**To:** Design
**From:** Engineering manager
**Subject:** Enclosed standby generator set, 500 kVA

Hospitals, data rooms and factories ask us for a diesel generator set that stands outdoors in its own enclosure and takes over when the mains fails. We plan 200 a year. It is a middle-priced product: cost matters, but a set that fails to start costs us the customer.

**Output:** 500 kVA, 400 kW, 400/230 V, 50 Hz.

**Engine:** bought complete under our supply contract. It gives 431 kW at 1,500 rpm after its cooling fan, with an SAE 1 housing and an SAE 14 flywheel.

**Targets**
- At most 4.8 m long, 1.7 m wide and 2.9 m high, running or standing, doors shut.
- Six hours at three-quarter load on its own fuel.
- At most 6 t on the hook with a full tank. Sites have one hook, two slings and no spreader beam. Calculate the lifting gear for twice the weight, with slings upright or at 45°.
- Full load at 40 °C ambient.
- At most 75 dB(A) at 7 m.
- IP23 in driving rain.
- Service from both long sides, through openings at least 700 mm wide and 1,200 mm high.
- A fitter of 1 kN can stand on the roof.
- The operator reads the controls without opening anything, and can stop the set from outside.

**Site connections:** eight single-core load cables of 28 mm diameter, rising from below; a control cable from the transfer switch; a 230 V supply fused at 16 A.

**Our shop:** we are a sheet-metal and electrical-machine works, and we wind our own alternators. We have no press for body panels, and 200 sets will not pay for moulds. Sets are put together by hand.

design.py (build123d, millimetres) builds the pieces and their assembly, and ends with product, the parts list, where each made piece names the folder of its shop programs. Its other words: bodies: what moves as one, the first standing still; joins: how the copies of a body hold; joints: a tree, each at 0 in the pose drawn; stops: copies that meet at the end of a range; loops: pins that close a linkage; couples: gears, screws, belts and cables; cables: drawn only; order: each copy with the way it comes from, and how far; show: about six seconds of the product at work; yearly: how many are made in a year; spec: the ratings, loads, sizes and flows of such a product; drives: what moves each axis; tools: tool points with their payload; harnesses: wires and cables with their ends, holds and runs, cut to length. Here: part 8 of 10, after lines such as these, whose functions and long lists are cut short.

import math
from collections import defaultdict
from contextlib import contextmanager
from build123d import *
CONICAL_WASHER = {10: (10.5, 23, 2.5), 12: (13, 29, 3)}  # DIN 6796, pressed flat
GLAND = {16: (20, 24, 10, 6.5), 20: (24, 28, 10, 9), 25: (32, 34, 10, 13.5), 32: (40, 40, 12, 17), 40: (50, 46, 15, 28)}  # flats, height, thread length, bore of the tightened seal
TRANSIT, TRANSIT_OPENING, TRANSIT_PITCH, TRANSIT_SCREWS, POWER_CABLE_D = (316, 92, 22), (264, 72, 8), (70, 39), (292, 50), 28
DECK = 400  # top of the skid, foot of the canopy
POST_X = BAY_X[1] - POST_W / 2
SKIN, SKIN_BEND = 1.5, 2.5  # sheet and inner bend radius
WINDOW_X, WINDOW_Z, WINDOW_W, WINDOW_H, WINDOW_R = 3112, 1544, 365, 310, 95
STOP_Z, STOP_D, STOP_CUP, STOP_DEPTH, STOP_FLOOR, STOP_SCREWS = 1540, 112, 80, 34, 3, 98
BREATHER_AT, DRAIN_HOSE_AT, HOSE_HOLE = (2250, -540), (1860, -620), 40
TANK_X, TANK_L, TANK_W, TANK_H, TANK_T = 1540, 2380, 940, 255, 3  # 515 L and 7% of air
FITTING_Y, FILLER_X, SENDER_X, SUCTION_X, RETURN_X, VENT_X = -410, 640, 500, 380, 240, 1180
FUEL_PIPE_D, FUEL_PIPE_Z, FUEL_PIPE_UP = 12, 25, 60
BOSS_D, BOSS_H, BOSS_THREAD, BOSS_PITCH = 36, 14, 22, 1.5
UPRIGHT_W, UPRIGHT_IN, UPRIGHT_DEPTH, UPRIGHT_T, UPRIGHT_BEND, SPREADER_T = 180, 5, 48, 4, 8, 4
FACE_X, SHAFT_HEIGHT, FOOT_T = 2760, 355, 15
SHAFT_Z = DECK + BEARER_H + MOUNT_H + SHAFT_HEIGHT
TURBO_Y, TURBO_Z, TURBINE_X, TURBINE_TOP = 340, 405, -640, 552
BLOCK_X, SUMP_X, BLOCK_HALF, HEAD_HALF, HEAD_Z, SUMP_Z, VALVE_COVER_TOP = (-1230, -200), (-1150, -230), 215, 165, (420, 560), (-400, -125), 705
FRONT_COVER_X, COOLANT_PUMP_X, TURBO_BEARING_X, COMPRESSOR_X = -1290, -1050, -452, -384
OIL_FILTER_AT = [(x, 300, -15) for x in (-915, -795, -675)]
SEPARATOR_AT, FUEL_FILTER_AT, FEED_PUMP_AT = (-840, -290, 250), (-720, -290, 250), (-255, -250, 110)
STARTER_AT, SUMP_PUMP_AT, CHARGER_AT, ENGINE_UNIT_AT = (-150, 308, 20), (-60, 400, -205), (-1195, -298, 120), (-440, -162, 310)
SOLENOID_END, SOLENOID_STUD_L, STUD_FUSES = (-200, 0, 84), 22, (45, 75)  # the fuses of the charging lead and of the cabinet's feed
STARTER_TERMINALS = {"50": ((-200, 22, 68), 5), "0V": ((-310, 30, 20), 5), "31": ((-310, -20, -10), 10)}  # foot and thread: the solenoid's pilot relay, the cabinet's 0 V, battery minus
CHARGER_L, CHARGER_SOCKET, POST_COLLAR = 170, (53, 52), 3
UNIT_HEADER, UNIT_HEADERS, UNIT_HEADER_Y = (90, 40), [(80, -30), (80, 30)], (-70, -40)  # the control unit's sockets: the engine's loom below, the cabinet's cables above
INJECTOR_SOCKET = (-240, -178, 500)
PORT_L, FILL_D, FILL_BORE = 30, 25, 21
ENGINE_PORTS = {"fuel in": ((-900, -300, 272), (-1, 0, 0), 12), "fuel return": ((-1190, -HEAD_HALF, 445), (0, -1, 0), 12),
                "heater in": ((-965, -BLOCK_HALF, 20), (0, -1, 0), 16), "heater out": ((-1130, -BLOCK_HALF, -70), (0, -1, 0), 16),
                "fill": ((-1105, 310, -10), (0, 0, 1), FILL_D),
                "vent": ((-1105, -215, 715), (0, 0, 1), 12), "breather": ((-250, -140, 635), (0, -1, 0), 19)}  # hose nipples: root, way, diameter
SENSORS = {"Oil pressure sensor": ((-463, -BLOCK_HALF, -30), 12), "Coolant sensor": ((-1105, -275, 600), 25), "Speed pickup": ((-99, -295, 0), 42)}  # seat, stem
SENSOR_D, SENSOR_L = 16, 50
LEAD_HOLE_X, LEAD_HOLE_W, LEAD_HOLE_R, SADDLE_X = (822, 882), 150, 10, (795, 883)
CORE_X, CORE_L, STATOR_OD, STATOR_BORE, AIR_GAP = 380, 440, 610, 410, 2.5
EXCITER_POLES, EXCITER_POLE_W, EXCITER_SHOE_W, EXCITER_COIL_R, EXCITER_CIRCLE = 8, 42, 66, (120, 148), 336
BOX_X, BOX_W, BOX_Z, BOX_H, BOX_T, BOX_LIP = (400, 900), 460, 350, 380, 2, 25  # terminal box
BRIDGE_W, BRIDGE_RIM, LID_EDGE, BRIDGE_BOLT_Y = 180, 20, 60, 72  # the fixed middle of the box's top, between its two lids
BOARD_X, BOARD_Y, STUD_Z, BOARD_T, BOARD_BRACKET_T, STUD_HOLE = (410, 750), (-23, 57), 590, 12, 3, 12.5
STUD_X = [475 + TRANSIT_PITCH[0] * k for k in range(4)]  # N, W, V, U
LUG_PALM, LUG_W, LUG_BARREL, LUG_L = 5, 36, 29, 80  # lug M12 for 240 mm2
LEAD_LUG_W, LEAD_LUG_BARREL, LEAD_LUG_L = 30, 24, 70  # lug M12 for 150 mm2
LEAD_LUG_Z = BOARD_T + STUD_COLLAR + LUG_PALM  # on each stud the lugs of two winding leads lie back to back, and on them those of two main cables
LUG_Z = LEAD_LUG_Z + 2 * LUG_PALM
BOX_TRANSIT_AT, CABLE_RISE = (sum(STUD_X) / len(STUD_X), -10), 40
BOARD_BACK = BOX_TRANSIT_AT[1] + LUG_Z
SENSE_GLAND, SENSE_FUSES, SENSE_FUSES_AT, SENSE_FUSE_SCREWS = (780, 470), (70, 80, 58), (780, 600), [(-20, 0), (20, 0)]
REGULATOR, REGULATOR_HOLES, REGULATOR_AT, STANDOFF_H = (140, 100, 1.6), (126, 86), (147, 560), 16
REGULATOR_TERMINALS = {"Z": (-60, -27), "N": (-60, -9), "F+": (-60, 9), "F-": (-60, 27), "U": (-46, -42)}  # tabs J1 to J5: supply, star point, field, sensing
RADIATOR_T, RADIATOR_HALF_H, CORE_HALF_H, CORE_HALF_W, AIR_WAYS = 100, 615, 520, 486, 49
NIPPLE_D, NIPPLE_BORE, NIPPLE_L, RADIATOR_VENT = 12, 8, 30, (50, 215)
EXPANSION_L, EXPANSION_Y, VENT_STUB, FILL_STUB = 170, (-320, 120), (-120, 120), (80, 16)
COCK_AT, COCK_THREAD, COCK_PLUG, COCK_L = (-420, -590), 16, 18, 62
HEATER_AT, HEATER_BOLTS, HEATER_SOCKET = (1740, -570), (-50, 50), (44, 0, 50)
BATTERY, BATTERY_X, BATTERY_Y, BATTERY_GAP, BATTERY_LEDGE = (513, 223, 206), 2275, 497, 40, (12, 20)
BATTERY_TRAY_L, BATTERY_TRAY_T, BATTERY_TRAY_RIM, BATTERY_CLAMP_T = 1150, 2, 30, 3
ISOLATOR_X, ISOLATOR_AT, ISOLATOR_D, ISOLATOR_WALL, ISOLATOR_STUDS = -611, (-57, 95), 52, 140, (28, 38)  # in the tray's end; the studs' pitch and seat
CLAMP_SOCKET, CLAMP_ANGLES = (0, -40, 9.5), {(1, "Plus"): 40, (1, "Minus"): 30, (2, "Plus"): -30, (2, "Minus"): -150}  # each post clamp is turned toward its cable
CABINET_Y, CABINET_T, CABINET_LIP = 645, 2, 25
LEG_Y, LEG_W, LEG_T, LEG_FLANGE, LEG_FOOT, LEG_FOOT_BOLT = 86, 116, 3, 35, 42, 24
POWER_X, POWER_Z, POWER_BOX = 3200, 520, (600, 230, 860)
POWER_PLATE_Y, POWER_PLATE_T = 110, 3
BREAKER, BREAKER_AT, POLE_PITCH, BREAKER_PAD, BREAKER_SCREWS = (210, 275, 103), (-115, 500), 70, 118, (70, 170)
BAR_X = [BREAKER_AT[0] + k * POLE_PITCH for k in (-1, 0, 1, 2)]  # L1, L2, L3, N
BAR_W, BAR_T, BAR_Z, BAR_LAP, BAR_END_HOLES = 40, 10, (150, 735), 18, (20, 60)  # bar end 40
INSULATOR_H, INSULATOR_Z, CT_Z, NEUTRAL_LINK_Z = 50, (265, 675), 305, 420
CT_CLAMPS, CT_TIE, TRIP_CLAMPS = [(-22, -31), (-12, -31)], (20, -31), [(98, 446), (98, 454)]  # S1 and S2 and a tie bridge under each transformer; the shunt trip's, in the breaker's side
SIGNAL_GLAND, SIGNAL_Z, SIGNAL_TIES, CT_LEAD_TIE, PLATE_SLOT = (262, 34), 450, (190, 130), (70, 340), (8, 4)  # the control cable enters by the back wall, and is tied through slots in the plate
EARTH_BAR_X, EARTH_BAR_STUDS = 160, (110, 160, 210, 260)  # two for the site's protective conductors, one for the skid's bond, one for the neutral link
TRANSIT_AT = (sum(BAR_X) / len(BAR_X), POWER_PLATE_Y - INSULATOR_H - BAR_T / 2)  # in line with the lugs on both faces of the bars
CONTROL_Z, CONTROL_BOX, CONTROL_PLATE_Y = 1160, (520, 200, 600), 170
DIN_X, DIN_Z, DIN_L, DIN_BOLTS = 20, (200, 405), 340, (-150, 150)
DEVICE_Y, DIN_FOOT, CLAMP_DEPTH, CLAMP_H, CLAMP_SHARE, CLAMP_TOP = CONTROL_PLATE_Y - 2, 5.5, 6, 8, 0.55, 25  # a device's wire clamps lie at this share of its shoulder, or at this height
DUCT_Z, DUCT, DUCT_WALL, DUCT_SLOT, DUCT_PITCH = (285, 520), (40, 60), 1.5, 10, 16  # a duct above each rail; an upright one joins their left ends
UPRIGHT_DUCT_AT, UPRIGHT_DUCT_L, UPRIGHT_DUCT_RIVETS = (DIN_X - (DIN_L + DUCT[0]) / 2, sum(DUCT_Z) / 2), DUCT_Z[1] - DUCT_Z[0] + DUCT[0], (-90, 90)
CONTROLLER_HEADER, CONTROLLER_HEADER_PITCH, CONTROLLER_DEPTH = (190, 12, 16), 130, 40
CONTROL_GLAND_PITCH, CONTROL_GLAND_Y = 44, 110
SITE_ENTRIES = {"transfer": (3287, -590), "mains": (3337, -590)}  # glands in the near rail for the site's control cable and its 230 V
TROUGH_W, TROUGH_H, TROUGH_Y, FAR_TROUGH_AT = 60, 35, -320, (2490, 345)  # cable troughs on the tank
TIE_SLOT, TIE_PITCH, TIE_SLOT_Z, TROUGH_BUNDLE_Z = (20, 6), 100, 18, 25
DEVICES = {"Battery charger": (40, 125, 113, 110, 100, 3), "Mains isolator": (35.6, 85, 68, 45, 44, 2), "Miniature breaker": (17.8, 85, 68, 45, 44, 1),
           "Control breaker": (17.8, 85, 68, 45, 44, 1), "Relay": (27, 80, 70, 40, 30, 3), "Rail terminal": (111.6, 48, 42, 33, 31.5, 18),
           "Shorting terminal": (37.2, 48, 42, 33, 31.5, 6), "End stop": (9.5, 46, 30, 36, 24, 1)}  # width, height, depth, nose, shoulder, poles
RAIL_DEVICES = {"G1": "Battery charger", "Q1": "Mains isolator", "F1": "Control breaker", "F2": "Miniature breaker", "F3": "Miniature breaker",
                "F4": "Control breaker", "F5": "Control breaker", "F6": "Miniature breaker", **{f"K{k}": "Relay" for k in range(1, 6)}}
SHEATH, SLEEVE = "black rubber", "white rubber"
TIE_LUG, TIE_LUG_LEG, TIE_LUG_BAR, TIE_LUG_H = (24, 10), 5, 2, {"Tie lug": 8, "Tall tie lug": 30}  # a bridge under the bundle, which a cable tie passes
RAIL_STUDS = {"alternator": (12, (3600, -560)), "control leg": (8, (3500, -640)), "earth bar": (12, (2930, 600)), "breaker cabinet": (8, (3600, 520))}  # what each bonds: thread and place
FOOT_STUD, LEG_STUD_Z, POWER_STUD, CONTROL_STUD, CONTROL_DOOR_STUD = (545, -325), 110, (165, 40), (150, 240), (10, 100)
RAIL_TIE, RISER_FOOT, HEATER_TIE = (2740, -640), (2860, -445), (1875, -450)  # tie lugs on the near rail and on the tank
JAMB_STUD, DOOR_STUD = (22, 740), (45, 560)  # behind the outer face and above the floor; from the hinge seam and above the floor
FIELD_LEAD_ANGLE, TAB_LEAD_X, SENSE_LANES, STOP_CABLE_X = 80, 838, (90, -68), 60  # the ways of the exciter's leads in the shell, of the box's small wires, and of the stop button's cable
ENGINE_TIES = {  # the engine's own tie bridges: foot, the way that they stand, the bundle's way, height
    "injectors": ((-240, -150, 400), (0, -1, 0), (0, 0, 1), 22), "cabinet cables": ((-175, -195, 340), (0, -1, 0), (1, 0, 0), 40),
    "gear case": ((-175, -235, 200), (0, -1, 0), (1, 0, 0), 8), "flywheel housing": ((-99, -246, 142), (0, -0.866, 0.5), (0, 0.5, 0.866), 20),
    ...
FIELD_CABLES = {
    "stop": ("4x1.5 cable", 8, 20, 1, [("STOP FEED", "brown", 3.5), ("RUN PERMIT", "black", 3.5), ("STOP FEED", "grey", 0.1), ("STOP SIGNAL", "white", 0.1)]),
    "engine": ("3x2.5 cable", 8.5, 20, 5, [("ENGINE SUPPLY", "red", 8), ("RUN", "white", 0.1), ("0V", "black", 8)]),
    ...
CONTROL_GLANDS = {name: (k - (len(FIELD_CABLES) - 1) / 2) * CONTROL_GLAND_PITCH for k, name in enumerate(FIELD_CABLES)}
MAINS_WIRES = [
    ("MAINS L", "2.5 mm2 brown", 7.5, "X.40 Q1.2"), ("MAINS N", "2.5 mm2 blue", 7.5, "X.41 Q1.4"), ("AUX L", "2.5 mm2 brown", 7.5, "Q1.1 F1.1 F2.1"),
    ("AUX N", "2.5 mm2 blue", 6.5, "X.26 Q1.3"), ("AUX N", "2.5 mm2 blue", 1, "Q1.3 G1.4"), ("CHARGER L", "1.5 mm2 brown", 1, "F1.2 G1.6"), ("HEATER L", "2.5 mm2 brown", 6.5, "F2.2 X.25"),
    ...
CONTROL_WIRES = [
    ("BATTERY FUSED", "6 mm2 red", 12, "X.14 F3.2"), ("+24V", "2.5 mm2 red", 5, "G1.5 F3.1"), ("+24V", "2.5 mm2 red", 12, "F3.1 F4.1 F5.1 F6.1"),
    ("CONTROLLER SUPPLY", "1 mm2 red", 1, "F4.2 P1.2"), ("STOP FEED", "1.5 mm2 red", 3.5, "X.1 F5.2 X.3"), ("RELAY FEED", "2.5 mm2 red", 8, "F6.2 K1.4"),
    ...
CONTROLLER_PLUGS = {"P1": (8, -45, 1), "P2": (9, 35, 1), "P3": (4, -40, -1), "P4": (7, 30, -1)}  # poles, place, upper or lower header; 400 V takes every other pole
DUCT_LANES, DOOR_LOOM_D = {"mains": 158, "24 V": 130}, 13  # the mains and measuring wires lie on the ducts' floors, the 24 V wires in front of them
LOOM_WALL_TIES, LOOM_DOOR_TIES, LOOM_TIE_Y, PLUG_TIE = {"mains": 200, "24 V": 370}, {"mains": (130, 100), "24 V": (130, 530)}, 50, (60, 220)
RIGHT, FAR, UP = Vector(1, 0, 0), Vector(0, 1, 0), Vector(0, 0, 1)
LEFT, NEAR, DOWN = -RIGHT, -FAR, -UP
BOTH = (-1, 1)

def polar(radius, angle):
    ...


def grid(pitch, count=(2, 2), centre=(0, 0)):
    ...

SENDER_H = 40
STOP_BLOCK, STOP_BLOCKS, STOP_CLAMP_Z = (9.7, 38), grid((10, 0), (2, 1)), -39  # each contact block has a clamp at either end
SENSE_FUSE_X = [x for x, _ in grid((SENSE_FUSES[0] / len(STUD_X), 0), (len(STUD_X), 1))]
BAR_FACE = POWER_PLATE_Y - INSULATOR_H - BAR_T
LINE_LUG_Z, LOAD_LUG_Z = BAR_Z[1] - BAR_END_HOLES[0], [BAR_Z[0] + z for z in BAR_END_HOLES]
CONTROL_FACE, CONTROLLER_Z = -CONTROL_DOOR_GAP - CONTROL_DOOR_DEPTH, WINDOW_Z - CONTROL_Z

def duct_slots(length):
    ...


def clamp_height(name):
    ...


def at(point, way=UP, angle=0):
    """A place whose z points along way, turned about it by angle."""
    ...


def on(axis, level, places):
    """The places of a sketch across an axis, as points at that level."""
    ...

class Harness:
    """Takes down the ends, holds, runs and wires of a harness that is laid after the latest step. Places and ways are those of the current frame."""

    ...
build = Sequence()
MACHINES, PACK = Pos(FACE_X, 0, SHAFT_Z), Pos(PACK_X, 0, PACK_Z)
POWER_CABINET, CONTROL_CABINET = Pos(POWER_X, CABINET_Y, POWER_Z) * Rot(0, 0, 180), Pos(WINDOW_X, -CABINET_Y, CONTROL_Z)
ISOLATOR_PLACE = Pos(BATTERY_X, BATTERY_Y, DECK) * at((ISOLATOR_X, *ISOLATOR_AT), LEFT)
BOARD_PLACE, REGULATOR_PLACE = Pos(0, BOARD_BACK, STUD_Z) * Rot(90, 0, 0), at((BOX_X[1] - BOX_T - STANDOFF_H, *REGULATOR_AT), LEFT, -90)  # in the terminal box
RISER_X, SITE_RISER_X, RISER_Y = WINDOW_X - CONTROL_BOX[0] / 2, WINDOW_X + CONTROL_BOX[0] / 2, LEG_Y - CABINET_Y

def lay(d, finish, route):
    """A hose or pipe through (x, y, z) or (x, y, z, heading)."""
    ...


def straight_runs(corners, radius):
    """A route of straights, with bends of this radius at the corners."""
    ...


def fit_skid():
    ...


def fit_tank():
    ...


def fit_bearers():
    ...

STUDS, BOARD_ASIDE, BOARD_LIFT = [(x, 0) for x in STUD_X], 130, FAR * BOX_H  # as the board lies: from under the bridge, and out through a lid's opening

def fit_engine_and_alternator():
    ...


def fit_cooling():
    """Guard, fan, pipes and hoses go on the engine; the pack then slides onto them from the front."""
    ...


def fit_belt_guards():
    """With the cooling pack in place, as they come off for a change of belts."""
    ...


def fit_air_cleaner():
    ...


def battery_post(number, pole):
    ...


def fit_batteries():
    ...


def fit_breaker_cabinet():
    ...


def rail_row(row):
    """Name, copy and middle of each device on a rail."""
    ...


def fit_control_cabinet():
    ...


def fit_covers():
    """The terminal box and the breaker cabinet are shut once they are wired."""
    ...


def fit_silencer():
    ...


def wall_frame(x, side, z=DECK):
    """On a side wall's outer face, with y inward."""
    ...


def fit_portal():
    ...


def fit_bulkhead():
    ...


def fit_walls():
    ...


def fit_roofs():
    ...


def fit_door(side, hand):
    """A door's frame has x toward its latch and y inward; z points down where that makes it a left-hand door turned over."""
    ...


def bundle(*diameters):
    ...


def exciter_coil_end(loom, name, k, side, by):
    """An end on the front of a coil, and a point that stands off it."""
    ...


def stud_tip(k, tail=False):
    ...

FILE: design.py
def wire_regulator():
    """The exciter's field leads and the auxiliary winding's come up through the lead hole. The regulator senses on short-circuit-proof leads from the studs' tails, so that no fuse can blind it."""
    loom, lane, floor = Harness("Regulator loom"), SENSE_LANES[0], BOX_Z + BOX_T + TIE_LUG_H["Tie lug"] + 2.5
    level, radial = BOX_Z + BOX_T + TIE_LUG_H["Tall tie lug"] + 4.5, Vector(0, *polar(1, FIELD_LEAD_ANGLE))
    pair, hole = loom.hold("field pair", radial * 185 + RIGHT * 966, radial), loom.hold("lead hole", (868, 55, 317), RIGHT)
    box, tabs = loom.hold("box", (TAB_LEAD_X, lane, level), FAR), loom.hold("tabs", (TAB_LEAD_X, REGULATOR_AT[0], 445), UP)
    for name, k, side in (("F+", 0, 1), ("F-", EXCITER_POLES - 1, -1)):
        loom.dress(*exciter_coil_end(loom, f"{name} coil", k, side, "lead"), pair)
    loom.dress(pair, radial * 319 + RIGHT * 966, loom.tie("shell", 5.5), hole)
    loom.dress(loom.end("Z winding", "Stator winding-1", "lead", radial * (STATOR_BORE / 2 + 65) + RIGHT * 885, radial), radial * 300 + RIGHT * 885, hole)
    loom.dress(hole, (TAB_LEAD_X + 4, 55, 317), (TAB_LEAD_X, 55, level), box)
    star, phase = (loom.end(f"{name} stud", f"Terminal stud-{k + 1}", "ring M5", stud_tip(k, True), DOWN, FAR) for name, k in (("N", 0), ("U", 3)))
    drops = [[stud_tip(k, True) + (0, 2, -40), (STUD_X[k], lane, 480), (STUD_X[k], lane, floor)] for k in (0, 3)]
    join = loom.hold("studs", (STUD_X[3] + 25, lane, floor), RIGHT)
    loom.dress(star, *drops[0], loom.tie("floor 1", 4.5), loom.tie("floor 2", 4.5), join)
    loom.dress(phase, *drops[1], join)
    loom.dress(join, loom.tie("floor 3", 7), (797, lane, floor), (815, lane - 22, level - 8), (TAB_LEAD_X, lane - 22, level), box)
    loom.dress(box, loom.tie("regulator", 9.5), (TAB_LEAD_X, REGULATOR_AT[0], level), tabs)
    wires = {"Z": ("Z winding", "1.5 mm2 silicone white", 3.5), "N": (star, "2.5 mm2 silicone 600 V blue", 3.5), "F+": ("F+ coil", "1.5 mm2 silicone red", 3.5),
             "F-": ("F- coil", "1.5 mm2 silicone black", 3.5), "U": (phase, "2.5 mm2 silicone 600 V brown", 0.1)}
    for number, (name, place) in enumerate(REGULATOR_TERMINALS.items(), 1):
        tab, (source, size, amps) = (REGULATOR_PLACE * Pos(*place)).position, wires[name]
        loom.ends[name] = {"board": "Regulator board-1", "ref": f"J{number}", "by": "spade 6.3"}
        loom.dress(tabs, (TAB_LEAD_X - 12, tab.Y, tab.Z - 28), (TAB_LEAD_X - 14, tab.Y, tab.Z - 2), name)
        loom.wire(name, source, name, size, amps)
    build.bolts(5, 10, [stud_tip(k, True) for k in (0, 3)], FAR, kind="Pan screw", then=[FAR * 80, UP * 200])


PHASES = {"N": "blue", "W": "grey", "V": "black", "U": "brown"}  # in the order of the studs
SENSE_CLAMP_Y = 35 - BOX_W / 2


def sensing_clamps(loom, way):
    """The upper or lower clamps of the fuse holder in the terminal box."""
    return loom.clamps("fuses", "Sensing fuses-1", {name: Vector(SENSE_FUSES_AT[0] + x, SENSE_CLAMP_Y, SENSE_FUSES_AT[1]) + way * SENSE_FUSES[1] / 2 for name, x in zip(PHASES, SENSE_FUSE_X)}, way)


def wire_stator_leads():
    """Two to each stud. They rise in two rows through the lead hole; the upper layer turns up first."""
    with build.within(BOARD_PLACE):
        lugs = [build.put("Lead lug", [at(point, way, angle) for point in on("Z", LEAD_LUG_Z, STUDS)], UP, BOARD_ASIDE, [BOARD_LIFT]) for way, angle in ((DOWN, 90), (UP, -90))]
    loom, middle = Harness("Stator leads"), BOARD_BACK - LEAD_LUG_Z
    for k, (name, x) in enumerate(zip(PHASES, STUD_X)):
        row, level, shift = LEAD_HOLE_X[0] + (18, 42)[k % 2], BOX_Z + (42, 68)[k % 2], -2 * LEAD_LUG_BARREL * (k < 2)
        for number, side in enumerate((1, -1)):
            y = middle + side * LEAD_LUG_BARREL / 2
            lane, crown = y + shift, STATOR_BORE / 2 + (50, 65)[k % 2]
            root = loom.end(f"{name} root {number + 1}", "Stator winding-1", "lead", (row, lane, math.sqrt(crown ** 2 - lane ** 2)), UP)
            lug = loom.end(f"{name} lug {number + 1}", f"Terminal stud-{k + 1}", "ring M12", (x, y, STUD_Z - LEAD_LUG_L), DOWN, drawn=lugs[number][k], mm2=150)
            rise = [(x, y, STUD_Z - LEAD_LUG_L - 22)] * bool(shift)
            loom.lead(name, "150 mm2 silicone white", 361, root, (row, lane, level), (x, lane, level), *rise, lug)


def wire_sensing_leads():
    """Short-circuit-proof, from the studs' tips to the 2 A fuses."""
    loom, lane, level = Harness("Sensing leads"), SENSE_LANES[1], BOX_Z + BOX_H - BOX_T - TIE_LUG_H["Tall tie lug"] - 4
    forks = [loom.tie("bridge 1", 4.5), *(loom.hold(f"fork {name}", (x + 47, lane, level), RIGHT) for name, x in list(zip(PHASES, STUD_X))[1:])]
    for k, ((name, colour), fork) in enumerate(zip(PHASES.items(), forks)):
        ring, x = loom.end(name, f"Terminal stud-{k + 1}", "ring M5", stud_tip(k), RIGHT, NEAR), STUD_X[k] + 32
        loom.dress(ring, stud_tip(k) + (32, -2, 0), (x, lane, STUD_Z + 30), (x, lane, level), fork)
        loom.wire(name, ring, f"fuses.{name}", f"2.5 mm2 silicone 600 V {colour}", 0.1)
    loom.dress(*forks, loom.tie("bridge 2", 10), (SENSE_FUSES_AT[0] + 10, lane, level), (SENSE_FUSES_AT[0], SENSE_CLAMP_Y, level), sensing_clamps(loom, UP))
    build.bolts(5, 10, [stud_tip(k) for k in range(len(STUD_X))], NEAR, kind="Pan screw", then=[NEAR * 100, UP * 200])


def wire_main_cables():
    """They are laid with their lugs on; the split transits then close round them."""
    bridge, cabinet = BOX_Z + BOX_H, POWER_Z + POWER_BOX[2] - SHAFT_Z
    with build.within(MACHINES):
        wire_stator_leads()
    with build.within(MACHINES * BOARD_PLACE):
        box_lugs = [build.put("Cable lug", [at(point, way, angle) for point in on("Z", LUG_Z, STUDS)], UP, BOARD_ASIDE, [BOARD_LIFT]) for way, angle in ((DOWN, -90), (UP, 90))]
    with build.within(POWER_CABINET):
        line_lugs = [build.put("Cable lug", [at((x, y, LINE_LUG_Z), way, angle) for x in reversed(BAR_X)], UP, 250) for y, way, angle in ((BAR_FACE + BAR_T, FAR, -90), (BAR_FACE, NEAR, 90))]
    loom, bars = Harness("Main cables"), ["Neutral bar-1", *(f"Line bar-{k}" for k in (3, 2, 1))]
    with build.within(MACHINES):
        for k, (name, x, bar_x) in enumerate(zip(PHASES, STUD_X, reversed(BAR_X))):
            for number, side in enumerate((1, -1)):
                lane, spring = side * TRANSIT_PITCH[1] / 2, bridge + TRANSIT[2] + CABLE_RISE
                up, down = Vector(x, BOX_TRANSIT_AT[1] + lane, spring), Vector(POWER_X - bar_x - FACE_X, CABINET_Y - TRANSIT_AT[1] - lane, spring)
                over, radius, label = (down - up).normalized(), (down - up).length / 2, f"{name} {number + 1}"
                start = loom.end(f"{label} stud", f"Terminal stud-{k + 1}", "ring M12", (x, BOX_TRANSIT_AT[1] + side * LUG_BARREL / 2, STUD_Z + LUG_L), UP, drawn=box_lugs[number][k], mm2=240)
                end = loom.end(f"{label} bar", bars[k], "ring M12", (down.X, down.Y, POWER_Z + LINE_LUG_Z + LUG_L - SHAFT_Z), UP, drawn=line_lugs[number][k], mm2=240)
                grips = [loom.hold(f"{label} {place}", (point.X, point.Y, z + TRANSIT[2] / 2), UP, by=f"Cable transit-{copy}", after=f"Cable transit-{copy}")
                         for place, point, z, copy in (("box", up, bridge, 2), ("cabinet", down, cabinet, 3))]
                arch = [(up + down) / 2 - over * radius * u + UP * radius * v for u, v in (polar(1, angle) for angle in range(30, 181, 30))]
                length = 5 * round((math.pi * radius + 2 * spring - bridge - cabinet - TRANSIT[2]) / 5)
                loom.run(start, bridge + TRANSIT[2] // 2 - STUD_Z - LUG_L + 1, grips[0], length, *arch, grips[1], POWER_BOX[2] + TRANSIT[2] // 2 - LINE_LUG_Z - LUG_L, end)
                loom.cable("1x240 silicone cable 600 V", POWER_CABLE_D, start, end, [(name, 1, 1, "black", 361)])
        with build.within(BOARD_PLACE):
            build.screws("Conical washer M12", on("Z", LUG_Z + LUG_PALM, STUDS), UP, BOARD_ASIDE, [BOARD_LIFT])
            build.nuts(12, on("Z", LUG_Z + LUG_PALM + CONICAL_WASHER[12][2], STUDS), UP, BOARD_ASIDE, [BOARD_LIFT])
        build.transit((*BOX_TRANSIT_AT, bridge), UP, BOX_T, [DOWN * 2 * BRIDGE_RIM, NEAR * BOARD_ASIDE, UP * BOX_H])
        wire_sensing_leads()
    with build.within(POWER_CABINET):
        for x in BAR_X:  # each nut passes behind the bars
            build.sprung_bolts(12, 45, [Vector(x, BAR_FACE - LUG_PALM, LINE_LUG_Z)], NEAR, 2 * LUG_PALM + BAR_T, [RIGHT * (EARTH_BAR_X - x), NEAR * 200])
        build.transit((*TRANSIT_AT, POWER_BOX[2]), UP, CABINET_T, [DOWN * 2 * CABINET_LIP, NEAR * 300])


# ================================================================ wiring: engine and batteries
def unit_socket(header, way):
    """The middle of a socket in the side or the face of one of the engine control unit's headers."""
    x, z = UNIT_HEADERS[header]
    return Vector(ENGINE_UNIT_AT) + (x, sum(UNIT_HEADER_Y) / 2, z) + way * (UNIT_HEADER[0] / 2 if way.X else (UNIT_HEADER_Y[1] - UNIT_HEADER_Y[0]) / 2)


def wire_engine():
    """The loom that comes on the engine: from its control unit to the injectors, the sensors and the charging alternator's regulator."""
    loom, signal = Harness("Engine loom"), "0.75 mm2 silicone"
    oil, coolant, speed = (loom.end(name, f"{sensor}-1", f"Superseal {pins}", Vector(seat) + NEAR * SENSOR_L, NEAR, RIGHT)
                           for (sensor, (seat, _)), name, pins in zip(SENSORS.items(), ("oil", "coolant", "speed"), (3, 2, 2)))
    drive, front, rear = (loom.end(name, "Engine control unit-1", f"Deutsch {pins}", unit_socket(0, way), way, UP if way.X else RIGHT)
                          for name, pins, way in (("drive", 12, RIGHT), ("front", 4, LEFT), ("rear", 6, NEAR)))
    head, regulator = loom.end("head", "Engine-1", "Deutsch 12", INJECTOR_SOCKET, DOWN, RIGHT), Vector(CHARGER_AT) + (CHARGER_L, *CHARGER_SOCKET)
    charger = loom.end("charger", "Charging alternator-1", "Deutsch 2", regulator, RIGHT, FAR)
    loom.dress(drive, (-245, -217, 280), (-240, -178, 350), loom.tie("injectors", 12), head, cover="braid")
    rear_fork, front_fork = loom.hold("rear fork", (-360, -285, 240), UP), loom.hold("front fork", (-945, -173, 400), RIGHT)
    loom.dress(rear, (-360, -285, 280), rear_fork, cover="braid")
    loom.dress(rear_fork, (-360, -285, 205), (-425, -226, 110), loom.tie("oil pressure", 6), (-425, -226, 5), (-463, -310, 5), (-463, -310, -30), oil, cover="braid")
    loom.dress(rear_fork, (-360, -285, 215), (-290, -250, 218), (-215, -246, 215), (-200, -246, 200), loom.tie("gear case", 5), (-99, -246, 200), loom.tie("flywheel housing", 5),
               (-99, -395, 50), (-99, -395, 0), speed, cover="twisted")
    loom.dress(front, (-460, -217, 280), loom.tie("control unit", 6.5), (-642, -217, 280), (-642, -173, 400), loom.tie("block 1", 6.5), loom.tie("block 2", 6.5), front_fork, cover="braid")
    loom.dress(front_fork, (-1020, -173, 400), (-1020, -266, 415), loom.tie("manifold", 5), (-1020, -266, 590), (-1060, -365, 600), (-1105, -365, 600), coolant, cover="braid")
    loom.dress(front_fork, (-967, -174, 400), loom.tie("charger plug", 5), (-967, -174, 240), (-975, regulator.Y, regulator.Z), charger, cover="braid")
    for pin in range(1, 13):
        loom.wire(f"INJECTOR {(pin + 1) // 2} {'HIGH' if pin % 2 else 'LOW'}", f"drive.{pin}", f"head.{pin}", f"1 mm2 silicone {'white' if pin % 2 else 'black'}", 2)
    for net, start, end, colour in (("OIL 5V", "rear.1", "oil.1", "red"), ("OIL PRESSURE", "rear.2", "oil.2", "white"), ("OIL RETURN", "rear.3", "oil.3", "black"),
                                    ("SPEED A", "rear.5", "speed.1", "yellow"), ("SPEED B", "rear.6", "speed.2", "green"), ("COOLANT", "front.1", "coolant.1", "white"),
                                    ("COOLANT RETURN", "front.2", "coolant.2", "black"), ("D+", "front.3", "charger.1", "blue"), ("IGNITION", "front.4", "charger.2", "red")):
        loom.wire(net, start, end, f"{signal} {colour}", 0.2)


def starter_ring(loom, name, out):
    foot, d = STARTER_TERMINALS[name]
    return loom.end(f"starter {name}", "Starter-1", f"ring M{d}", Vector(STARTER_AT) + foot + LEFT * POST_COLLAR, out, LEFT)


def fuse_ring(loom, fuse):
    """On top of a cube fuse, toward the block; and the point where its wire turns forward."""
    face = Vector(STARTER_AT) + SOLENOID_END + (-SOLENOID_STUD_L, 0, STUD_FUSES[fuse])
    return Vector(face.X - 4, 250, face.Z), loom.end("fuse", "Stud fuse-1", "ring M6", face, NEAR, LEFT)


def wire_charging_lead():
    """It hangs slack from the engine at both ends, and follows the troughs' inner walls. The current returns through the block to the starter's minus stud."""
    loom, d = Harness("Charging lead"), 9.5
    with build.within(MACHINES):
        start = loom.end("B+", "Charging alternator-1", "ring M8", Vector(CHARGER_AT) + RIGHT * (CHARGER_L + POST_COLLAR), DOWN, RIGHT)
        loom.dress(start, loom.tie("charger", d))
        turn_in, fuse = fuse_ring(loom, 0)
        loom.dress(loom.tie("charge low", d), loom.tie("charge high", d), (ENGINE_TIES["charge high"][0][0], 241, turn_in.Z), turn_in, fuse)
    near, cross, far = (loom.trough_ties(copy, wall, d, slots) for copy, wall, slots in (("Long trough-1", 1, (1850, 2150, 2450, 2750)), ("Cross trough-1", 1, (-190, 210)), ("Cross trough-2", -1, (210, -90))))
    loom.run("charger", 455, (1735, -298, 520), near[0])
    loom.dress(*near, (RISER_X - 24, TROUGH_Y + 24, DECK + TROUGH_BUNDLE_Z), *cross, (RISER_X - 24, FAR_TROUGH_AT[1] - 24, DECK + TROUGH_BUNDLE_Z), *far)
    loom.run(far[-1], 500, (2270, 318, 480), (2245, 295, 620), "charge low")
    loom.wire("CHARGE", start, fuse, "25 mm2 silicone red", 80)


def wire_batteries():
    """Connected last. The minus cable runs over the front battery to the isolator, and back beside itself to the starter."""
    sockets, size, amps, d = {}, "70 mm2 flex black", 80, 13.3  # 300 A while the starter turns
    for (number, pole), angle in CLAMP_ANGLES.items():
        spot = Pos(battery_post(number, pole)) * Rot(0, 0, angle)
        clamp = build.place(f"{pole} clamp", spot)
        build.step(clamp + build.place(f"{pole} cover", spot), UP, 30)
        build.join(clamp, [f"Battery-{number}"], "clamp")
        sockets[f"{pole.lower()} {number}"] = *clamp, "screw", (spot * Pos(*CLAMP_SOCKET)).position, NEAR.rotate(Axis.Z, angle)
    loom, top = Harness("Battery cables"), DECK + BATTERY_TRAY_T + BATTERY[2] + 22
    for name, socket in sockets.items():
        loom.end(name, *socket, mm2=70)
    upper, lower = (loom.end(name, "Battery isolator-1", "ring M10", (ISOLATOR_PLACE * Pos(0, 0, -ISOLATOR_STUDS[1])).position + UP * side * ISOLATOR_STUDS[0] / 2, out, RIGHT)
                    for name, side, out in (("isolator out", 1, UP), ("isolator in", -1, FAR)))
    with build.within(MACHINES):
        stud = Vector(STARTER_AT) + SOLENOID_END + LEFT * 12
        plus, minus = loom.end("starter 30", "Starter-1", "ring M10", stud, NEAR, LEFT), starter_ring(loom, "31", (0, -1, -2))
        loom.run(loom.tie("plus low", d), loom.tie("plus high", d), 215, (-470, 243, stud.Z), (-400, 245, stud.Z), plus)
        loom.run(loom.tie("minus low", d), 125, minus)
    front, rear = (loom.hold(name, (x, 474, top), RIGHT) for name, x in (("front", 1800), ("rear", 2100)))
    loom.run("minus 1", 125, "plus 2")
    loom.run("plus 1", 275, (2262, 330, 640), "plus low")
    loom.run("minus 2", 240, (2260, 484, 620), rear)
    loom.run(rear, front, cover="ties")
    loom.run(front, 260, (1715, 520, 580), lower)
    loom.run(upper, 195, (1720, 445, 610), front)
    loom.run(rear, 440, (2230, 450, 675), (2290, 350, 695), "minus low")
    for net, start, end in (("BATTERY PLUS", "plus 1", plus), ("BATTERY MIDDLE", "minus 1", "plus 2"), ("BATTERY MINUS", "minus 2", lower), ("0V", upper, minus)):
        loom.wire(net, start, end, size, amps)
    with build.within(MACHINES):
        build.nuts(10, [stud], LEFT, 20, [LEFT * 130, FAR * 300])


# ================================================================ wiring: control cabinet
def rail_poles(name, x):
    width, *_, poles = DEVICES[name]
    return [pole for pole, _ in grid((width / poles, 0), (poles, 1), (x, 0))]


TERMINALS = [(name, copy, pole) for name, copy, x in rail_row(0)[1:-1] for pole in rail_poles(name, x)]


def clamp_mouth(tag, number, way=UP):
    """The copy that has this pole, the mouth of its clamp, and the way that a wire leaves it; a terminal has a clamp on either side."""
    if tag == "X":
        (name, copy, x), z = TERMINALS[number - 1], DIN_Z[0]
    else:
        name, copy, middle = dict(zip(RAIL_DEVICES, rail_row(1)[1:]))[tag]
        x, z, way = rail_poles(name, middle)[(number - 1) // 2], DIN_Z[1], UP if number % 2 else DOWN
    return copy, Vector(x, DEVICE_Y - clamp_height(name), z) + way * DEVICES[name][1] / 2, way


def panel_pin(pole):
    """The harness's name for a pole: the wires of three terminals, or of one side of a device, go together through a slot of the duct."""
    tag, number = pole.split(".")
    if tag == "X":
        return f"X{max(int(number) - (int(number) + 1) % 3, 1)}.{number}"
    return f"{tag} {'top' if int(number) % 2 else 'foot'}.{number}" if tag in RAIL_DEVICES else pole


def wire_panel(name, wires, cable_poles=()):
    """Wires the plate on the bench. Gives the harness, and the fork from which its loom goes on to the door."""
    loom, lane, groups, drops = Harness(f"Panel {name}"), DUCT_LANES[name], defaultdict(dict), defaultdict(list)
    for net, size, amps, chain in wires:
        for start, end in zip(chain.split(), chain.split()[1:]):
            loom.wire(net, panel_pin(start), panel_pin(end), size, amps)
    for pole in [*(pole for *_, chain in wires for pole in chain.split()), *cable_poles]:
        tag, number = pole.split(".")
        if tag == "X" or tag in RAIL_DEVICES:
            groups[panel_pin(pole).split(".")[0]][int(number)] = clamp_mouth(tag, int(number))
    slots = [DIN_X + x for x in duct_slots(DIN_L)]
    for group, poles in groups.items():
        copy, mouth, way = poles[min(poles)]
        middle = sum(point.X for _, point, _ in poles.values()) / len(poles)
        slot, duct = min(range(len(slots)), key=lambda k: abs(slots[k] - middle)), int(mouth.Z > DIN_Z[1])
        loom.clamps(group, copy, {number: point for number, (_, point, _) in sorted(poles.items())}, way)
        drops[duct, slot // 4].append((group, Vector(slots[slot], (mouth.Y + lane) / 2, DUCT_Z[duct]) - way * (DUCT[0] / 2 - 5 * (slot % 4 in (0, 3)))))
    forks = [[loom.hold(f"duct {duct + 1} fork {bay + 1}", (slots[4 * bay] + 1.5 * DUCT_PITCH, lane, z), RIGHT) for own, bay in sorted(drops) if own == duct] for duct, z in enumerate(DUCT_Z)]
    for (duct, bay), own in drops.items():
        for group, slot in own:
            loom.dress(group, slot, f"duct {duct + 1} fork {bay + 1}")
    for duct, own in enumerate(forks, 1):
        if len(own) > 1:
            loom.run(*own, **{"in": f"Wire duct-{duct}"})
    loom.run(forks[0][0], *((UPRIGHT_DUCT_AT[0], lane, z) for z in DUCT_Z), forks[1][0], **{"in": "Upright duct-1"})
    return loom, forks[0][-1]


def wire_control_plate():
    kind, d, _, first, cores = FIELD_CABLES["CAN"]
    panels = {"mains": wire_panel("mains", MAINS_WIRES), "24 V": wire_panel("24 V", CONTROL_WIRES, [f"X.{first + k}" for k in range(len(cores))])}
    panels["24 V"][0].cable(kind, d, f"X{first}", "P2", [(net, first + k, 7 + k, *rest) for k, (net, *rest) in enumerate(cores)])
    return panels


def wire_control_door(panels, plate_fitted):
    """Two looms in spiral wrap run along the hinge and swing with the door: 24 V and signals to the controller's upper plugs; 400 V, the transformers and the door's earth below."""
    hung, (mains, mains_fork), (control, control_fork) = build.latest(), panels["mains"], panels["24 V"]
    wall, door = CONTROL_BOX[0] / 2 - CABINET_T - TIE_LUG_H["Tall tie lug"] - DOOR_LOOM_D / 2, CONTROL_FACE + SKIN + TIE_LUG_H["Tall tie lug"] + DOOR_LOOM_D / 2
    header, plugs = CONTROL_FACE + CONTROLLER_DEPTH + CONTROLLER_HEADER[2] / 2, {}
    for name, (poles, x, side) in CONTROLLER_PLUGS.items():
        plugs[name] = Vector(x, header, CONTROLLER_Z + side * (CONTROLLER_HEADER_PITCH + CONTROLLER_HEADER[1]) / 2)
        (control if side > 0 else mains).end(name, "Controller-1", f"pluggable 5.08 {poles}", plugs[name], UP * side, RIGHT, after=hung)
    for name, (loom, _) in panels.items():
        loom.tie(f"{name} wall", DOOR_LOOM_D, after=plate_fitted)
        loom.tie(f"{name} door", DOOR_LOOM_D, after=hung)
    (_, low), (_, high), lane = *LOOM_DOOR_TIES.values(), DUCT_LANES["mains"]
    control.run(control_fork, 205, (205, DUCT_LANES["24 V"] - 5, DUCT_Z[0]), (wall, 75, DUCT_Z[0] + 20), "24 V wall", cover="spiral")
    control.run("24 V wall", 270, (wall - 5, LOOM_TIE_Y + 10, high - 40), (wall - 40, 40, high + 10), "24 V door", cover="spiral")
    fork = control.hold("upper plugs", (85, door, high), RIGHT)
    control.run("24 V door", fork)
    control.run(fork, 89, "P2")
    control.dress(fork, (plugs["P1"].X, header, high), "P1")
    mains.dress(mains_fork, (205, lane, DUCT_Z[0]), (215, CONTROL_STUD[0], DUCT_Z[0]), (wall + 33, CONTROL_STUD[0], DUCT_Z[0]), mains.earth_ring("cabinet", UP, after=plate_fitted))
    mains.dress(mains_fork, (205, lane, DUCT_Z[0]), (wall, LOOM_TIE_Y, DUCT_Z[0] - 25), "mains wall")
    mains.run("mains wall", 230, (wall - 5, LOOM_TIE_Y + 10, low + 20), (wall - 40, 40, low - 15), "mains door", cover="spiral")
    earth, fork = mains.hold("door earth", (95, door, low), RIGHT), mains.hold("lower plugs", (PLUG_TIE[0], door, PLUG_TIE[1] + 25), UP)
    mains.dress("mains door", earth, (PLUG_TIE[0], door, low), mains.tie("plugs", 11, after=hung), fork)
    mains.dress(earth, (75, door, low), (CONTROL_DOOR_STUD[0] + 35, CONTROL_FACE + 6, low), mains.earth_ring("door", RIGHT, after=hung))
    for name, z in (("P3", 258), ("P4", 275)):
        mains.dress(fork, (PLUG_TIE[0], door, z), (plugs[name].X, header, z + 8), name)


# ================================================================ wiring: the set
CABINET_TAILS = dict(zip(FIELD_CABLES, (225, 212, 200, 193, 196, 196, 194, 195, 195, 205)))  # each cable's length from its gland to its terminals


def from_cabinet(loom, name):
    """A cable's cores in the lower clamps of their terminals, and its way down to its gland."""
    *_, first, cores = FIELD_CABLES[name]
    mouths = {number: clamp_mouth("X", number, DOWN) for number in range(first, first + len(cores))}
    with build.within(CONTROL_CABINET):
        loom.run(loom.clamps(f"X{first}", mouths[first + len(cores) // 2][0], {number: mouth for number, (_, mouth, _) in mouths.items()}, DOWN), CABINET_TAILS[name], loom.gland(name))
    return name


def field_cable(loom, name, end, pins=None):
    """Its cores go to the pins of its far end, or to as many as it has, in their order."""
    kind, d, _, first, cores = FIELD_CABLES[name]
    loom.cable(kind, d, f"X{first}", end, [(net, first + k, pins[k] if pins else k + 1, *rest) for k, (net, *rest) in enumerate(cores)])


def bare_cores(loom, name, strip, pins, size):
    """The same, where the jacket ends and the cores go on singly."""
    field_cable(loom, name, strip)
    for number, ((net, colour, amps), pin) in enumerate(zip(FIELD_CABLES[name][4], pins), 1):
        loom.wire(net, f"{strip}.{number}", pin, f"{size} {colour}", amps)


def cables_d(*names):
    return bundle(*(FIELD_CABLES[name][1] for name in names)) if len(names) > 1 else FIELD_CABLES[names[0]][1]

def wire_set_loom():
    """Down the left riser and along the troughs: to heater and level sender on the near side, to the breaker cabinet and the starter on the far side."""
    loom, names, level = Harness("Set loom"), ("heater", "breaker", "feed", "sender"), DECK + TROUGH_BUNDLE_Z
    for name in names:
        from_cabinet(loom, name)
    forks = [loom.hold(f"{name} fork", (WINDOW_X + CONTROL_GLANDS[name] - 65, CONTROL_GLAND_Y - CABINET_Y, CONTROL_Z - 110), RIGHT) for name in names[1:]]
    loom.run("heater", 165, *forks, cover="ties")
    for name, length, fork in zip(names[1:], (122, 122, 130), forks):
        loom.run(name, length, fork)
    riser = loom.trough_ties("Riser trough-1", -1, cables_d(*names), (470, 170))
    foot, far = loom.hold("foot", (RISER_FOOT[0], RISER_FOOT[1] + 40, DECK + TIE_LUG_H["Tie lug"] + cables_d(*names) / 2), FAR), loom.hold("far side", (RISER_X + 18, 285, level), FAR)
    loom.run(forks[-1], 225, *riser, 215, loom.tie("riser foot", cables_d(*names)), foot, cover="ties")
    # near side
    near, sender = loom.trough_ties("Long trough-1", -1, cables_d("heater", "sender"), (2750, 2450, 2250)), loom.hold("tank fork", (2150, TROUGH_Y - 22, level), RIGHT)
    loom.run(foot, 150, *near, sender)
    loom.run(sender, 215, (2075, -360, 510), loom.end("level sender", "Level sender-1", "Superseal 3", (TANK_X + SENDER_X, FITTING_Y, DECK + BOSS_H + SENDER_H), UP, RIGHT))
    socket = loom.end("coolant heater", "Coolant heater-1", "M12 power 3", Vector(*HEATER_AT, DECK) + HEATER_SOCKET, RIGHT)
    loom.run(sender, *loom.trough_ties("Long trough-1", -1, cables_d("heater"), (2050,)), 260, (1915, -350, 450), loom.tie("heater lug", cables_d("heater")), 165, socket)
    field_cable(loom, "sender", "level sender")
    field_cable(loom, "heater", socket)
    # starter
    loom.run(foot, *loom.trough_ties("Cross trough-1", -1, cables_d("feed", "breaker"), (-190, 10, 210)), far)
    d = cables_d("feed")
    with build.within(MACHINES):
        x = ENGINE_TIES["feed high"][0][0]
        rise = [loom.tie("feed low", d), loom.tie("feed high", d), 30, loom.free_end("starter", "strip", (x, 242, 60), UP)]
        turn_in, fuse = fuse_ring(loom, 1)
        loom.dress("starter", (x, 243, turn_in.Z), turn_in, fuse, cover="sleeve")
        fork = loom.hold("starter fork", (-490, 338, 105), RIGHT)
        loom.dress("starter", (x, 245, 100), (x + 8, 338, 105), fork, cover="sleeve")
        loom.dress(fork, (-466, 338, 105), starter_ring(loom, "0V", UP))
        loom.dress(fork, (-440, 338, 105), (-400, 340, 135), (-356, 340, 135), starter_ring(loom, "50", (0, 0.2, 1)), cover="sleeve")
    loom.run(far, 200, *loom.trough_ties("Cross trough-2", 1, d, (210, -90)), 530, (2250, 358, 480), (2222, 310, 620), *rise)
    bare_cores(loom, "feed", "starter", (fuse, "starter 0V", "starter 50"), "6 mm2")
    # breaker cabinet
    with build.within(POWER_CABINET):
        d, leads = cables_d("breaker"), bundle(*[3.7] * 6)
        lane, (drop, drop_z), (_, front), low = POWER_PLATE_Y - d / 2, CT_LEAD_TIE, CT_TIE, CT_Z - TIE_LUG_H["Tall tie lug"] - 5
        plate = [loom.hold(f"plate {k}", (x, lane, SIGNAL_Z), RIGHT, tie="Breaker plate-1") for k, x in enumerate(SIGNAL_TIES, 1)]
        loom.run(far, 200, loom.gland("signal gland"), 290, loom.tie("side wall", d), 245, *plate, 30, loom.free_end("breaker cores", "strip", (SIGNAL_TIES[-1] - 30, lane, SIGNAL_Z), LEFT))
        side = BREAKER_AT[0] + BREAKER[0] / 2
        loom.dress("breaker cores", (60, lane - 2, SIGNAL_Z), loom.clamps("trip", "Breaker-1", {k: (side, y, z) for k, (y, z) in enumerate(TRIP_CLAMPS, 1)}, RIGHT))
        front, lane = BAR_FACE + BAR_T / 2 + front, POWER_PLATE_Y - leads / 2
        way = ["breaker cores", (drop, lane, SIGNAL_Z), loom.hold("plate 3", (drop, lane, drop_z), UP, tie="Breaker plate-1"), (drop, lane, low), (drop, front, low)]
        for number, x in reversed(list(enumerate(BAR_X[:3], 1))):
            copy, middle = f"Current transformer-{number}", x + sum(u for u, _ in CT_CLAMPS) / 2
            way += [loom.hold(f"CT{number} tie", (x + CT_TIE[0], front, low), RIGHT, tie=copy)]
            up = [(middle, front, low), loom.clamps(f"CT{number}", copy, {f"S{k}": (x + u, front, CT_Z) for k, (u, _) in enumerate(CT_CLAMPS, 1)}, DOWN)]
            if number > 1:
                way += [loom.hold(f"CT{number} fork", (x, front, low), RIGHT)]
                loom.dress(way[-1], *up)
        loom.dress(*way, *up)
    bare_cores(loom, "breaker", "breaker cores", ("trip.1", "trip.2", *(f"CT{number}.S{k}" for number in (1, 2, 3) for k in (1, 2))), "2.5 mm2")


def wire_engine_cables():
    """Supply and CAN go together to the engine control unit, with slack between the cabinet's leg and the gear case."""
    loom, d = Harness("Engine cables"), cables_d("engine", "CAN")
    fork = loom.hold("fork", (RISER_X + 40, LEG_Y + LEG_W / 2 - CABINET_Y + TIE_LUG_H["Tie lug"] + d / 2, CONTROL_Z - 85), RIGHT)
    loom.run(from_cabinet(loom, "engine"), 145, (2955, -510, 1085), fork)
    loom.run(from_cabinet(loom, "CAN"), 190, (2990, -505, 1082), fork)
    with build.within(MACHINES):
        plug = loom.end("unit", "Engine control unit-1", "Deutsch 8", unit_socket(1, RIGHT), RIGHT, UP, mm2=2.5)
    loom.run(fork, loom.tie("left leg", d), 435, (2720, -400, 1120), loom.tie("cabinet cables", d), 121, plug, cover="braid")
    field_cable(loom, "engine", plug, (4, 5, 3))
    field_cable(loom, "CAN", plug, (1, 2, 8))


def wire_sensing_cable():
    """From the fuses in the terminal box, with slack between the box and the cabinet's leg."""
    loom = Harness("Sensing cable")
    with build.within(MACHINES):
        strip = loom.free_end("cores", "strip", (SENSE_GLAND[0], GLAND[20][2] + 4 - BOX_W / 2, SENSE_GLAND[1]), FAR)
        loom.dress(strip, (SENSE_GLAND[0], SENSE_CLAMP_Y, SENSE_GLAND[1]), sensing_clamps(loom, DOWN))
    loom.run(from_cabinet(loom, "sensing"), 245, (3240, -500, 1080), loom.tie("right leg", cables_d("sensing")), 500, (3520, -440, 1180), loom.gland("box gland"), 28, strip)
    bare_cores(loom, "sensing", strip, [f"fuses.{name}" for name in "UVWN"], "1.5 mm2")


def wire_site_cables():
    """The transfer switch's cable and the 230 V come up through the near rail and the right riser; they are drawn as far as the skid's outside."""
    for (name, (x, y)), wall, lengths in zip(SITE_ENTRIES.items(), (1, -1), ((300, 190), (295, 180))):
        loom = Harness(f"{name.capitalize()} cable")
        riser, site = loom.trough_ties("Riser trough-2", wall, cables_d(name), (470, 170)), loom.free_end("site", "open", (x, y - 6, DECK - 45), Vector(0, 0.4, 1).normalized())
        loom.run(from_cabinet(loom, name), lengths[0], *riser, lengths[1], loom.gland(f"{name} entry"), 60, site)
        field_cable(loom, name, site)


def wire_stop_button():
    """Down the front of the left riser, along the rail and up the portal, once the post has brought the button."""
    loom, d, pairs = Harness("Stop cable"), cables_d("stop"), {}
    with build.within(wall_frame(POST_X, -1)):
        face, clamp, z = UPRIGHT_DEPTH + UPRIGHT_T + TIE_LUG_H["Tie lug"] + d / 2, STOP_DEPTH - STOP_CLAMP_Z, STOP_Z - DECK
        strip = loom.free_end("cores", "strip", (STOP_CABLE_X, face, 1040), UP)
        for name, way in (("in", DOWN), ("out", UP)):
            pairs[name] = loom.clamps(name, "Stop contacts-1", {k: Vector(x, clamp, z) + way * STOP_BLOCK[1] / 2 for k, (x, _) in enumerate(STOP_BLOCKS, 1)}, way)
            loom.dress(strip, Vector(STOP_CABLE_X, face, z) + way * 60, Vector(0, clamp, z) + way * 60, name)
    riser = loom.trough_ties("Riser trough-1", 1, d, (470, 170))
    loom.run(from_cabinet(loom, "stop"), 295, *riser, 305, (2880, -625, 450), (2820, RAIL_TIE[1], 414), loom.tie("rail", d), 295, (2640, -675, 440), *(loom.tie(f"portal {k}", d) for k in (1, 2, 3)), 40, strip)
    bare_cores(loom, "stop", strip, ("in.1", "out.1", "in.2", "out.2"), "1.5 mm2")


# ================================================================ wiring: earth
MAIN_EARTH = "120 mm2 flex green-yellow"


def wire_neutral_link():
    loom, neutral = Harness("Neutral link"), Vector(BAR_X[3], BAR_FACE, NEUTRAL_LINK_Z)
    way, bolt = Vector(EARTH_BAR_X - neutral.X, 0, EARTH_BAR_STUDS[3] - neutral.Z), build.sprung_bolts(10, 30, [neutral], NEAR, BAR_T)
    loom.lead("N>PE", MAIN_EARTH, 0, loom.end("neutral", *bolt, "ring M10", neutral, way, NEAR), 205, neutral + way / 2 + NEAR * 5, loom.earth_ring("bar 4", -way), dressed=False)


def wire_earth_bonds():
    """Each has a stud of its own on the skid. The alternator's hangs slack, and earths the engine too."""
    loom = Harness("Earth bonds")
    for size, *via in ((MAIN_EARTH, loom.earth_ring("bar 3", (-1, 0, -1.7)), 240, loom.gland("earth gland M32"), 135, loom.earth_ring("earth bar", (9, -1, 0))),
                       (MAIN_EARTH, loom.earth_ring("alternator foot", NEAR), 450, (3370, -450, 540), (3480, -500, 440), loom.earth_ring("alternator", (-2, 1, 0))),
                       ("35 mm2 flex green-yellow", loom.earth_ring("breaker cabinet wall", DOWN), 195, loom.earth_ring("breaker cabinet", (-5, -2, 0))),
                       ("16 mm2 flex green-yellow", loom.earth_ring("leg", DOWN), 155, loom.earth_ring("control leg", (-6, 1, 0)))):
        loom.lead("PE", size, 0, *via, dressed=False)
    for stud in (*RAIL_STUDS, "alternator foot", "breaker cabinet wall", "leg"):
        build.earth_nut(stud, {"alternator foot": [NEAR * 100], "earth bar": [FAR * 200]}.get(stud, ()))


def wire_door(label, hinge, across, inward):
    """A strap from the door's lower rail to the jamb, in a loop behind the seal."""
    loom, loop = Harness(f"{label.capitalize()} door strap"), hinge + across * 40 + inward * 85 + UP * (DOOR_STUD[1] + JAMB_STUD[1]) / 2
    loom.lead("PE", "6 mm2 flex green-yellow", 0, loom.earth_ring(f"{label} door", UP), 265, loop, loom.earth_ring(f"{label} jamb", inward), dressed=False)


# ================================================================ hoses and pipes
def onto_port(name):
    """The last stretch of a hose, pushed over one of the engine's nipples."""
    root, way = MACHINES.position + ENGINE_PORTS[name][0], Vector(ENGINE_PORTS[name][1])
    return [(*(root + way * reach), -way) for reach in (PORT_L + 5, 6)]


def lay_engine_lines():
    """The engine's own fuel pipes, and the turbocharger's oil feed and drain."""
    (pump_x, pump_y, pump_z), head_z = FEED_PUMP_AT, SEPARATOR_AT[2] + 45
    with build.within(MACHINES):
        for corners in ([(SEPARATOR_AT[0], -205, SEPARATOR_AT[2]), (SEPARATOR_AT[0], -205, 160), (-400, -205, 160), (-360, pump_y, pump_z), (pump_x - 45, pump_y, pump_z)],
                        [(pump_x, pump_y, pump_z + 38), (pump_x, pump_y, 195), (pump_x, -185, 195), (FUEL_FILTER_AT[0], -185, 195), (FUEL_FILTER_AT[0], -185, FUEL_FILTER_AT[2])],
                        [(-780, -215, head_z), (-780, -215, HEAD_Z[0] + 8), (-780, -HEAD_HALF, HEAD_Z[0] + 8)]):
            lay(10, "zinc steel", straight_runs(corners, 30))
        lay(8, "zinc steel", straight_runs([(OIL_FILTER_AT[-1][0] + 60, 235, 10), (-555, 235, 10), (-555, 235, 200), (TURBO_BEARING_X, 215, 280),
                                            (TURBO_BEARING_X, 215, TURBO_Z), (TURBO_BEARING_X, TURBO_Y - 45, TURBO_Z)], 30))
        lay(20, "zinc steel", straight_runs([(TURBO_BEARING_X, TURBO_Y, TURBO_Z - 45), (TURBO_BEARING_X, TURBO_Y, 250), (TURBO_BEARING_X, 162, 180)], 60))


def lay_hoses():
    tank, heater = DECK + FUEL_PIPE_UP, Vector(*HEATER_AT, DECK)
    lay(18, SHEATH, [(TANK_X + SUCTION_X, FITTING_Y, tank, UP), (1870, -460, 850), (1710, -370, 1090), *onto_port("fuel in")])
    lay(18, SHEATH, [(TANK_X + RETURN_X, FITTING_Y, tank, UP), (1740, -425, 850), (1640, -400, 1130), (1572, -270, 1315), *onto_port("fuel return")])
    lay(24, SHEATH, [(*(heater + UP * 240), UP), (1790, -490, 860), *onto_port("heater in")])
    lay(24, SHEATH, [(*(heater + (0, 60, 90)), FAR), (1690, -380, 640), *onto_port("heater out")])
    vent, fill = (PACK.position + (EXPANSION_L + 5, y, RADIATOR_HALF_H + z) for y, z in (VENT_STUB, FILL_STUB))
    lay(18, SHEATH, [(*vent, RIGHT), (*(vent + RIGHT * NIPPLE_L), RIGHT), (1520, -170, 1850), *onto_port("vent")])
    lay(FILL_D + 8, SHEATH, [(*fill, RIGHT), (*(fill + RIGHT * NIPPLE_L), RIGHT), (1655, 360, 1450, Vector(0, 1, -4)), *onto_port("fill")])
    with build.within(PACK * Pos(RADIATOR_VENT[0], 0, RADIATOR_HALF_H)):  # a moulded elbow
        lay(18, SHEATH, straight_runs([(0, RADIATOR_VENT[1], 5), (0, RADIATOR_VENT[1], VENT_STUB[1]), (0, EXPANSION_Y[1] + 5, VENT_STUB[1])], 60))
    with build.within(MACHINES * Pos(*SUMP_PUMP_AT)):  # the sump pump's delivery hose, its free end tied up at the pump's foot
        lay(22, SLEEVE, [(-30, 0, 180, LEFT), (-60, 0, 180, LEFT), (-150, -20, 110, DOWN), (-95, -5, -25, RIGHT), (-38, 0, 35, UP)])
    # The coolant drain and the crankcase breather end under the near rail's top flange.
    lay(18, SHEATH, [(*(PACK.position + (RADIATOR_T + COCK_L - 15, *COCK_AT)), RIGHT), (1340, -470, 560), (1620, -615, 495), (1780, -630, 480, RIGHT), (*DRAIN_HOSE_AT, DECK, DOWN), (*DRAIN_HOSE_AT, 315, DOWN)])
    lay(25, SHEATH, [(2190, -525, 175), (2230, -535, 305), (*BREATHER_AT, DECK), (2300, -510, 560), (2490, -330, 900), (2510, -285, 1400, UP), *onto_port("breather")])


for stage in (fit_skid, fit_tank, fit_bearers, fit_engine_and_alternator, fit_cooling, fit_belt_guards, fit_batteries, fit_breaker_cabinet, fit_control_cabinet,
              wire_main_cables, wire_earth_bonds, wire_set_loom, wire_charging_lead, wire_engine_cables, wire_sensing_cable, wire_site_cables, fit_covers, wire_batteries,
              fit_silencer, fit_portal, fit_air_cleaner, fit_bulkhead, fit_walls, wire_stop_button, fit_roofs, lay_engine_lines, lay_hoses):
    stage()
for wall_side in BOTH:
    for door_hand in BOTH:
        fit_door(wall_side, door_hand)


# ================================================================ list of pieces
IVORY, BLACK, GREEN, FITTING = "#d9d8cd paint", "#1f232b paint", "#24604f paint", "#3c404a paint"
SLATE, HEAT_PAINT, ZINC = "#30353c paint", "silver paint", "zinc steel"
DC01, S235, S355, GALVANISED = "steel DC01", "mild steel S235", "structural steel S355", "galvanised steel DX51D"
EXHAUST_STEEL = "stainless steel 430"
ENGINE = "diesel engine 6 cylinders 12.8 L 431 kW 1500 rpm, turbocharged, 24 V, SAE 1/14"


def made(material, finish, *names):
    return {name: {"folder": name.lower().replace(" ", "_"), "material": material, "finish": finish} for name in names}
